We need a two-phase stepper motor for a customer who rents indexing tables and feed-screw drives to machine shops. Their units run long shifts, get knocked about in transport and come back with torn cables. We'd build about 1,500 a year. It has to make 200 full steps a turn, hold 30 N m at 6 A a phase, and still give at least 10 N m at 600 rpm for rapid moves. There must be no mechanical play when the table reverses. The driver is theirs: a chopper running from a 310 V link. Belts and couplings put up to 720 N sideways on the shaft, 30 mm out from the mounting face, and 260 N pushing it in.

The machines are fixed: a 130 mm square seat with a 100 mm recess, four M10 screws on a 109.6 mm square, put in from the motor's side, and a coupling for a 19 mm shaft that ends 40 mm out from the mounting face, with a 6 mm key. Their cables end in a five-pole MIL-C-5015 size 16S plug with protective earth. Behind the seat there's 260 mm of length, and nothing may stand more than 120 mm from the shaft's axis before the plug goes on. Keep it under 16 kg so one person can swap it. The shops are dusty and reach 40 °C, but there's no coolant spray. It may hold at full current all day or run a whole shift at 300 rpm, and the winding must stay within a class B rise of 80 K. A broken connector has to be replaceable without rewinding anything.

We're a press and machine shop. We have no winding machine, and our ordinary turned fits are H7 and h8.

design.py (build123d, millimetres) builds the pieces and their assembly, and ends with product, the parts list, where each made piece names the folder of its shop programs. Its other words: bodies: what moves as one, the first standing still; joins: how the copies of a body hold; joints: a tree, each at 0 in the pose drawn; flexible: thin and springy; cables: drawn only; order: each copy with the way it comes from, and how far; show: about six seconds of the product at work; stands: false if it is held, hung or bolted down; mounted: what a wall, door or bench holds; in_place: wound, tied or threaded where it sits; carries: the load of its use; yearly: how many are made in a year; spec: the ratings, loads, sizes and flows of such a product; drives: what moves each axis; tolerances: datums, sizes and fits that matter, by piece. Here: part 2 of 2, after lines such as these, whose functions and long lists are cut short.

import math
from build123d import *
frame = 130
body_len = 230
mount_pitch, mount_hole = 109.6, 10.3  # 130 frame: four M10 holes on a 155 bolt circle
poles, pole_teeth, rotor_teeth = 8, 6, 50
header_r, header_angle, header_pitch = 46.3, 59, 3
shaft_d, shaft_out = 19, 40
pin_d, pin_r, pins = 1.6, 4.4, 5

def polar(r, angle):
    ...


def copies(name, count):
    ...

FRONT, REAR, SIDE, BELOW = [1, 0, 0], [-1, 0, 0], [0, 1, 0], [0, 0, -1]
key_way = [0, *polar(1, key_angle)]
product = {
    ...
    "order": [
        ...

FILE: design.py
        {"put": copies("Slot liner", poles), "from": FRONT, "travel": 150},
        {"put": ["End insulator-1"], "from": FRONT, "travel": 10},
        {"put": ["End insulator-2"], "from": REAR, "travel": 10},
        {"put": copies("Coil", poles), "in_place": "wound"},
        {"put": copies("Slot wedge", poles), "from": FRONT, "travel": 160},
        {"put": ["@board"], "from": REAR, "travel": 20},  # over the tails, which are soldered in the open and cropped; test, then varnish with the header capped
        {"put": ["@tube"], "from": REAR, "travel": 185},  # hot; its pin runs in the core's notch
        # The core's bore and the tube's two registers are now ground in one chucking, and the stator is washed.
        {"put": copies("Clocking pin", 3)[1:], "from": BELOW, "travel": 10},
        {"put": ["Gasket-1"], "from": SIDE, "travel": 15},
        {"put": ["Connector base-1"], "from": SIDE, "travel": 15},
        {"put": copies("Base lock washer", 2), "from": SIDE, "travel": 25},
        {"put": copies("Base screw", 2), "from": SIDE, "travel": 35},
        {"put": ["Grommet-1"], "from": SIDE, "travel": 32},  # after the plug has gone through its hole
        {"put": ["Earth terminal-1"], "from": SIDE, "travel": 28},
        {"put": ["Earth lock washer-1"], "from": SIDE, "travel": 28},
        {"put": ["Earth screw-1"], "from": SIDE, "travel": 32},
        {"put": ["Receptacle shell-1", "Receptacle insert-1", *copies("Receptacle pin", pins)], "from": SIDE, "travel": 20},
        {"put": copies("Receptacle screw", 4), "from": SIDE, "travel": 15},
        {"put": ["Plug-1"], "path": [[0, *polar(8, header_angle - 90)], [-25, 0, 0]]},  # through the open rear end
        {"put": ["@rotor"], "from": FRONT, "travel": 210},  # in a jig, against the magnets' pull
        {"put": ["@cover"], "from": REAR, "travel": 30},
        {"put": copies("Spring washer", 4), "from": REAR, "travel": 15},
        {"put": copies("Tie screw", 4), "from": REAR, "travel": 225},  # 4 kN each: the tube's ends then hold 150 N m by friction
        {"put": ["Output key-1"], "from": key_way, "travel": 15},
    ],
    "show": [
        {"move": {"shaft": 45}, "seconds": 0.6}, {"move": {"shaft": 90}, "seconds": 0.6}, {"move": {"shaft": 180}, "seconds": 0.8},
        {"move": {"shaft": 1080}, "seconds": 2.2, "steady": True}, {"move": {"shaft": 0}, "seconds": 2.2},
    ],
    "carries": [{"on": ["Shaft-1"], "newtons": 720}],
    "spec": {
        "size": [body_len + shaft_out, None, frame], "grams": 13800,  # the mass is an estimate for this frame and length
        "mates": [["Front flange-1", f"holes {mount_pitch}"]],
        "loads": [{"on": "Shaft-1", "newtons": 720, "way": [0, 0, -1], "at": [30, 0, frame / 2]},
                  {"on": "Shaft-1", "newtons": 260, "way": REAR, "at": [shaft_out, 0, frame / 2]},
                  {"joint": "shaft", "newton_metres": 30}],
    },
    "stands": False,
    "mounted": ["Front flange-1"],
}
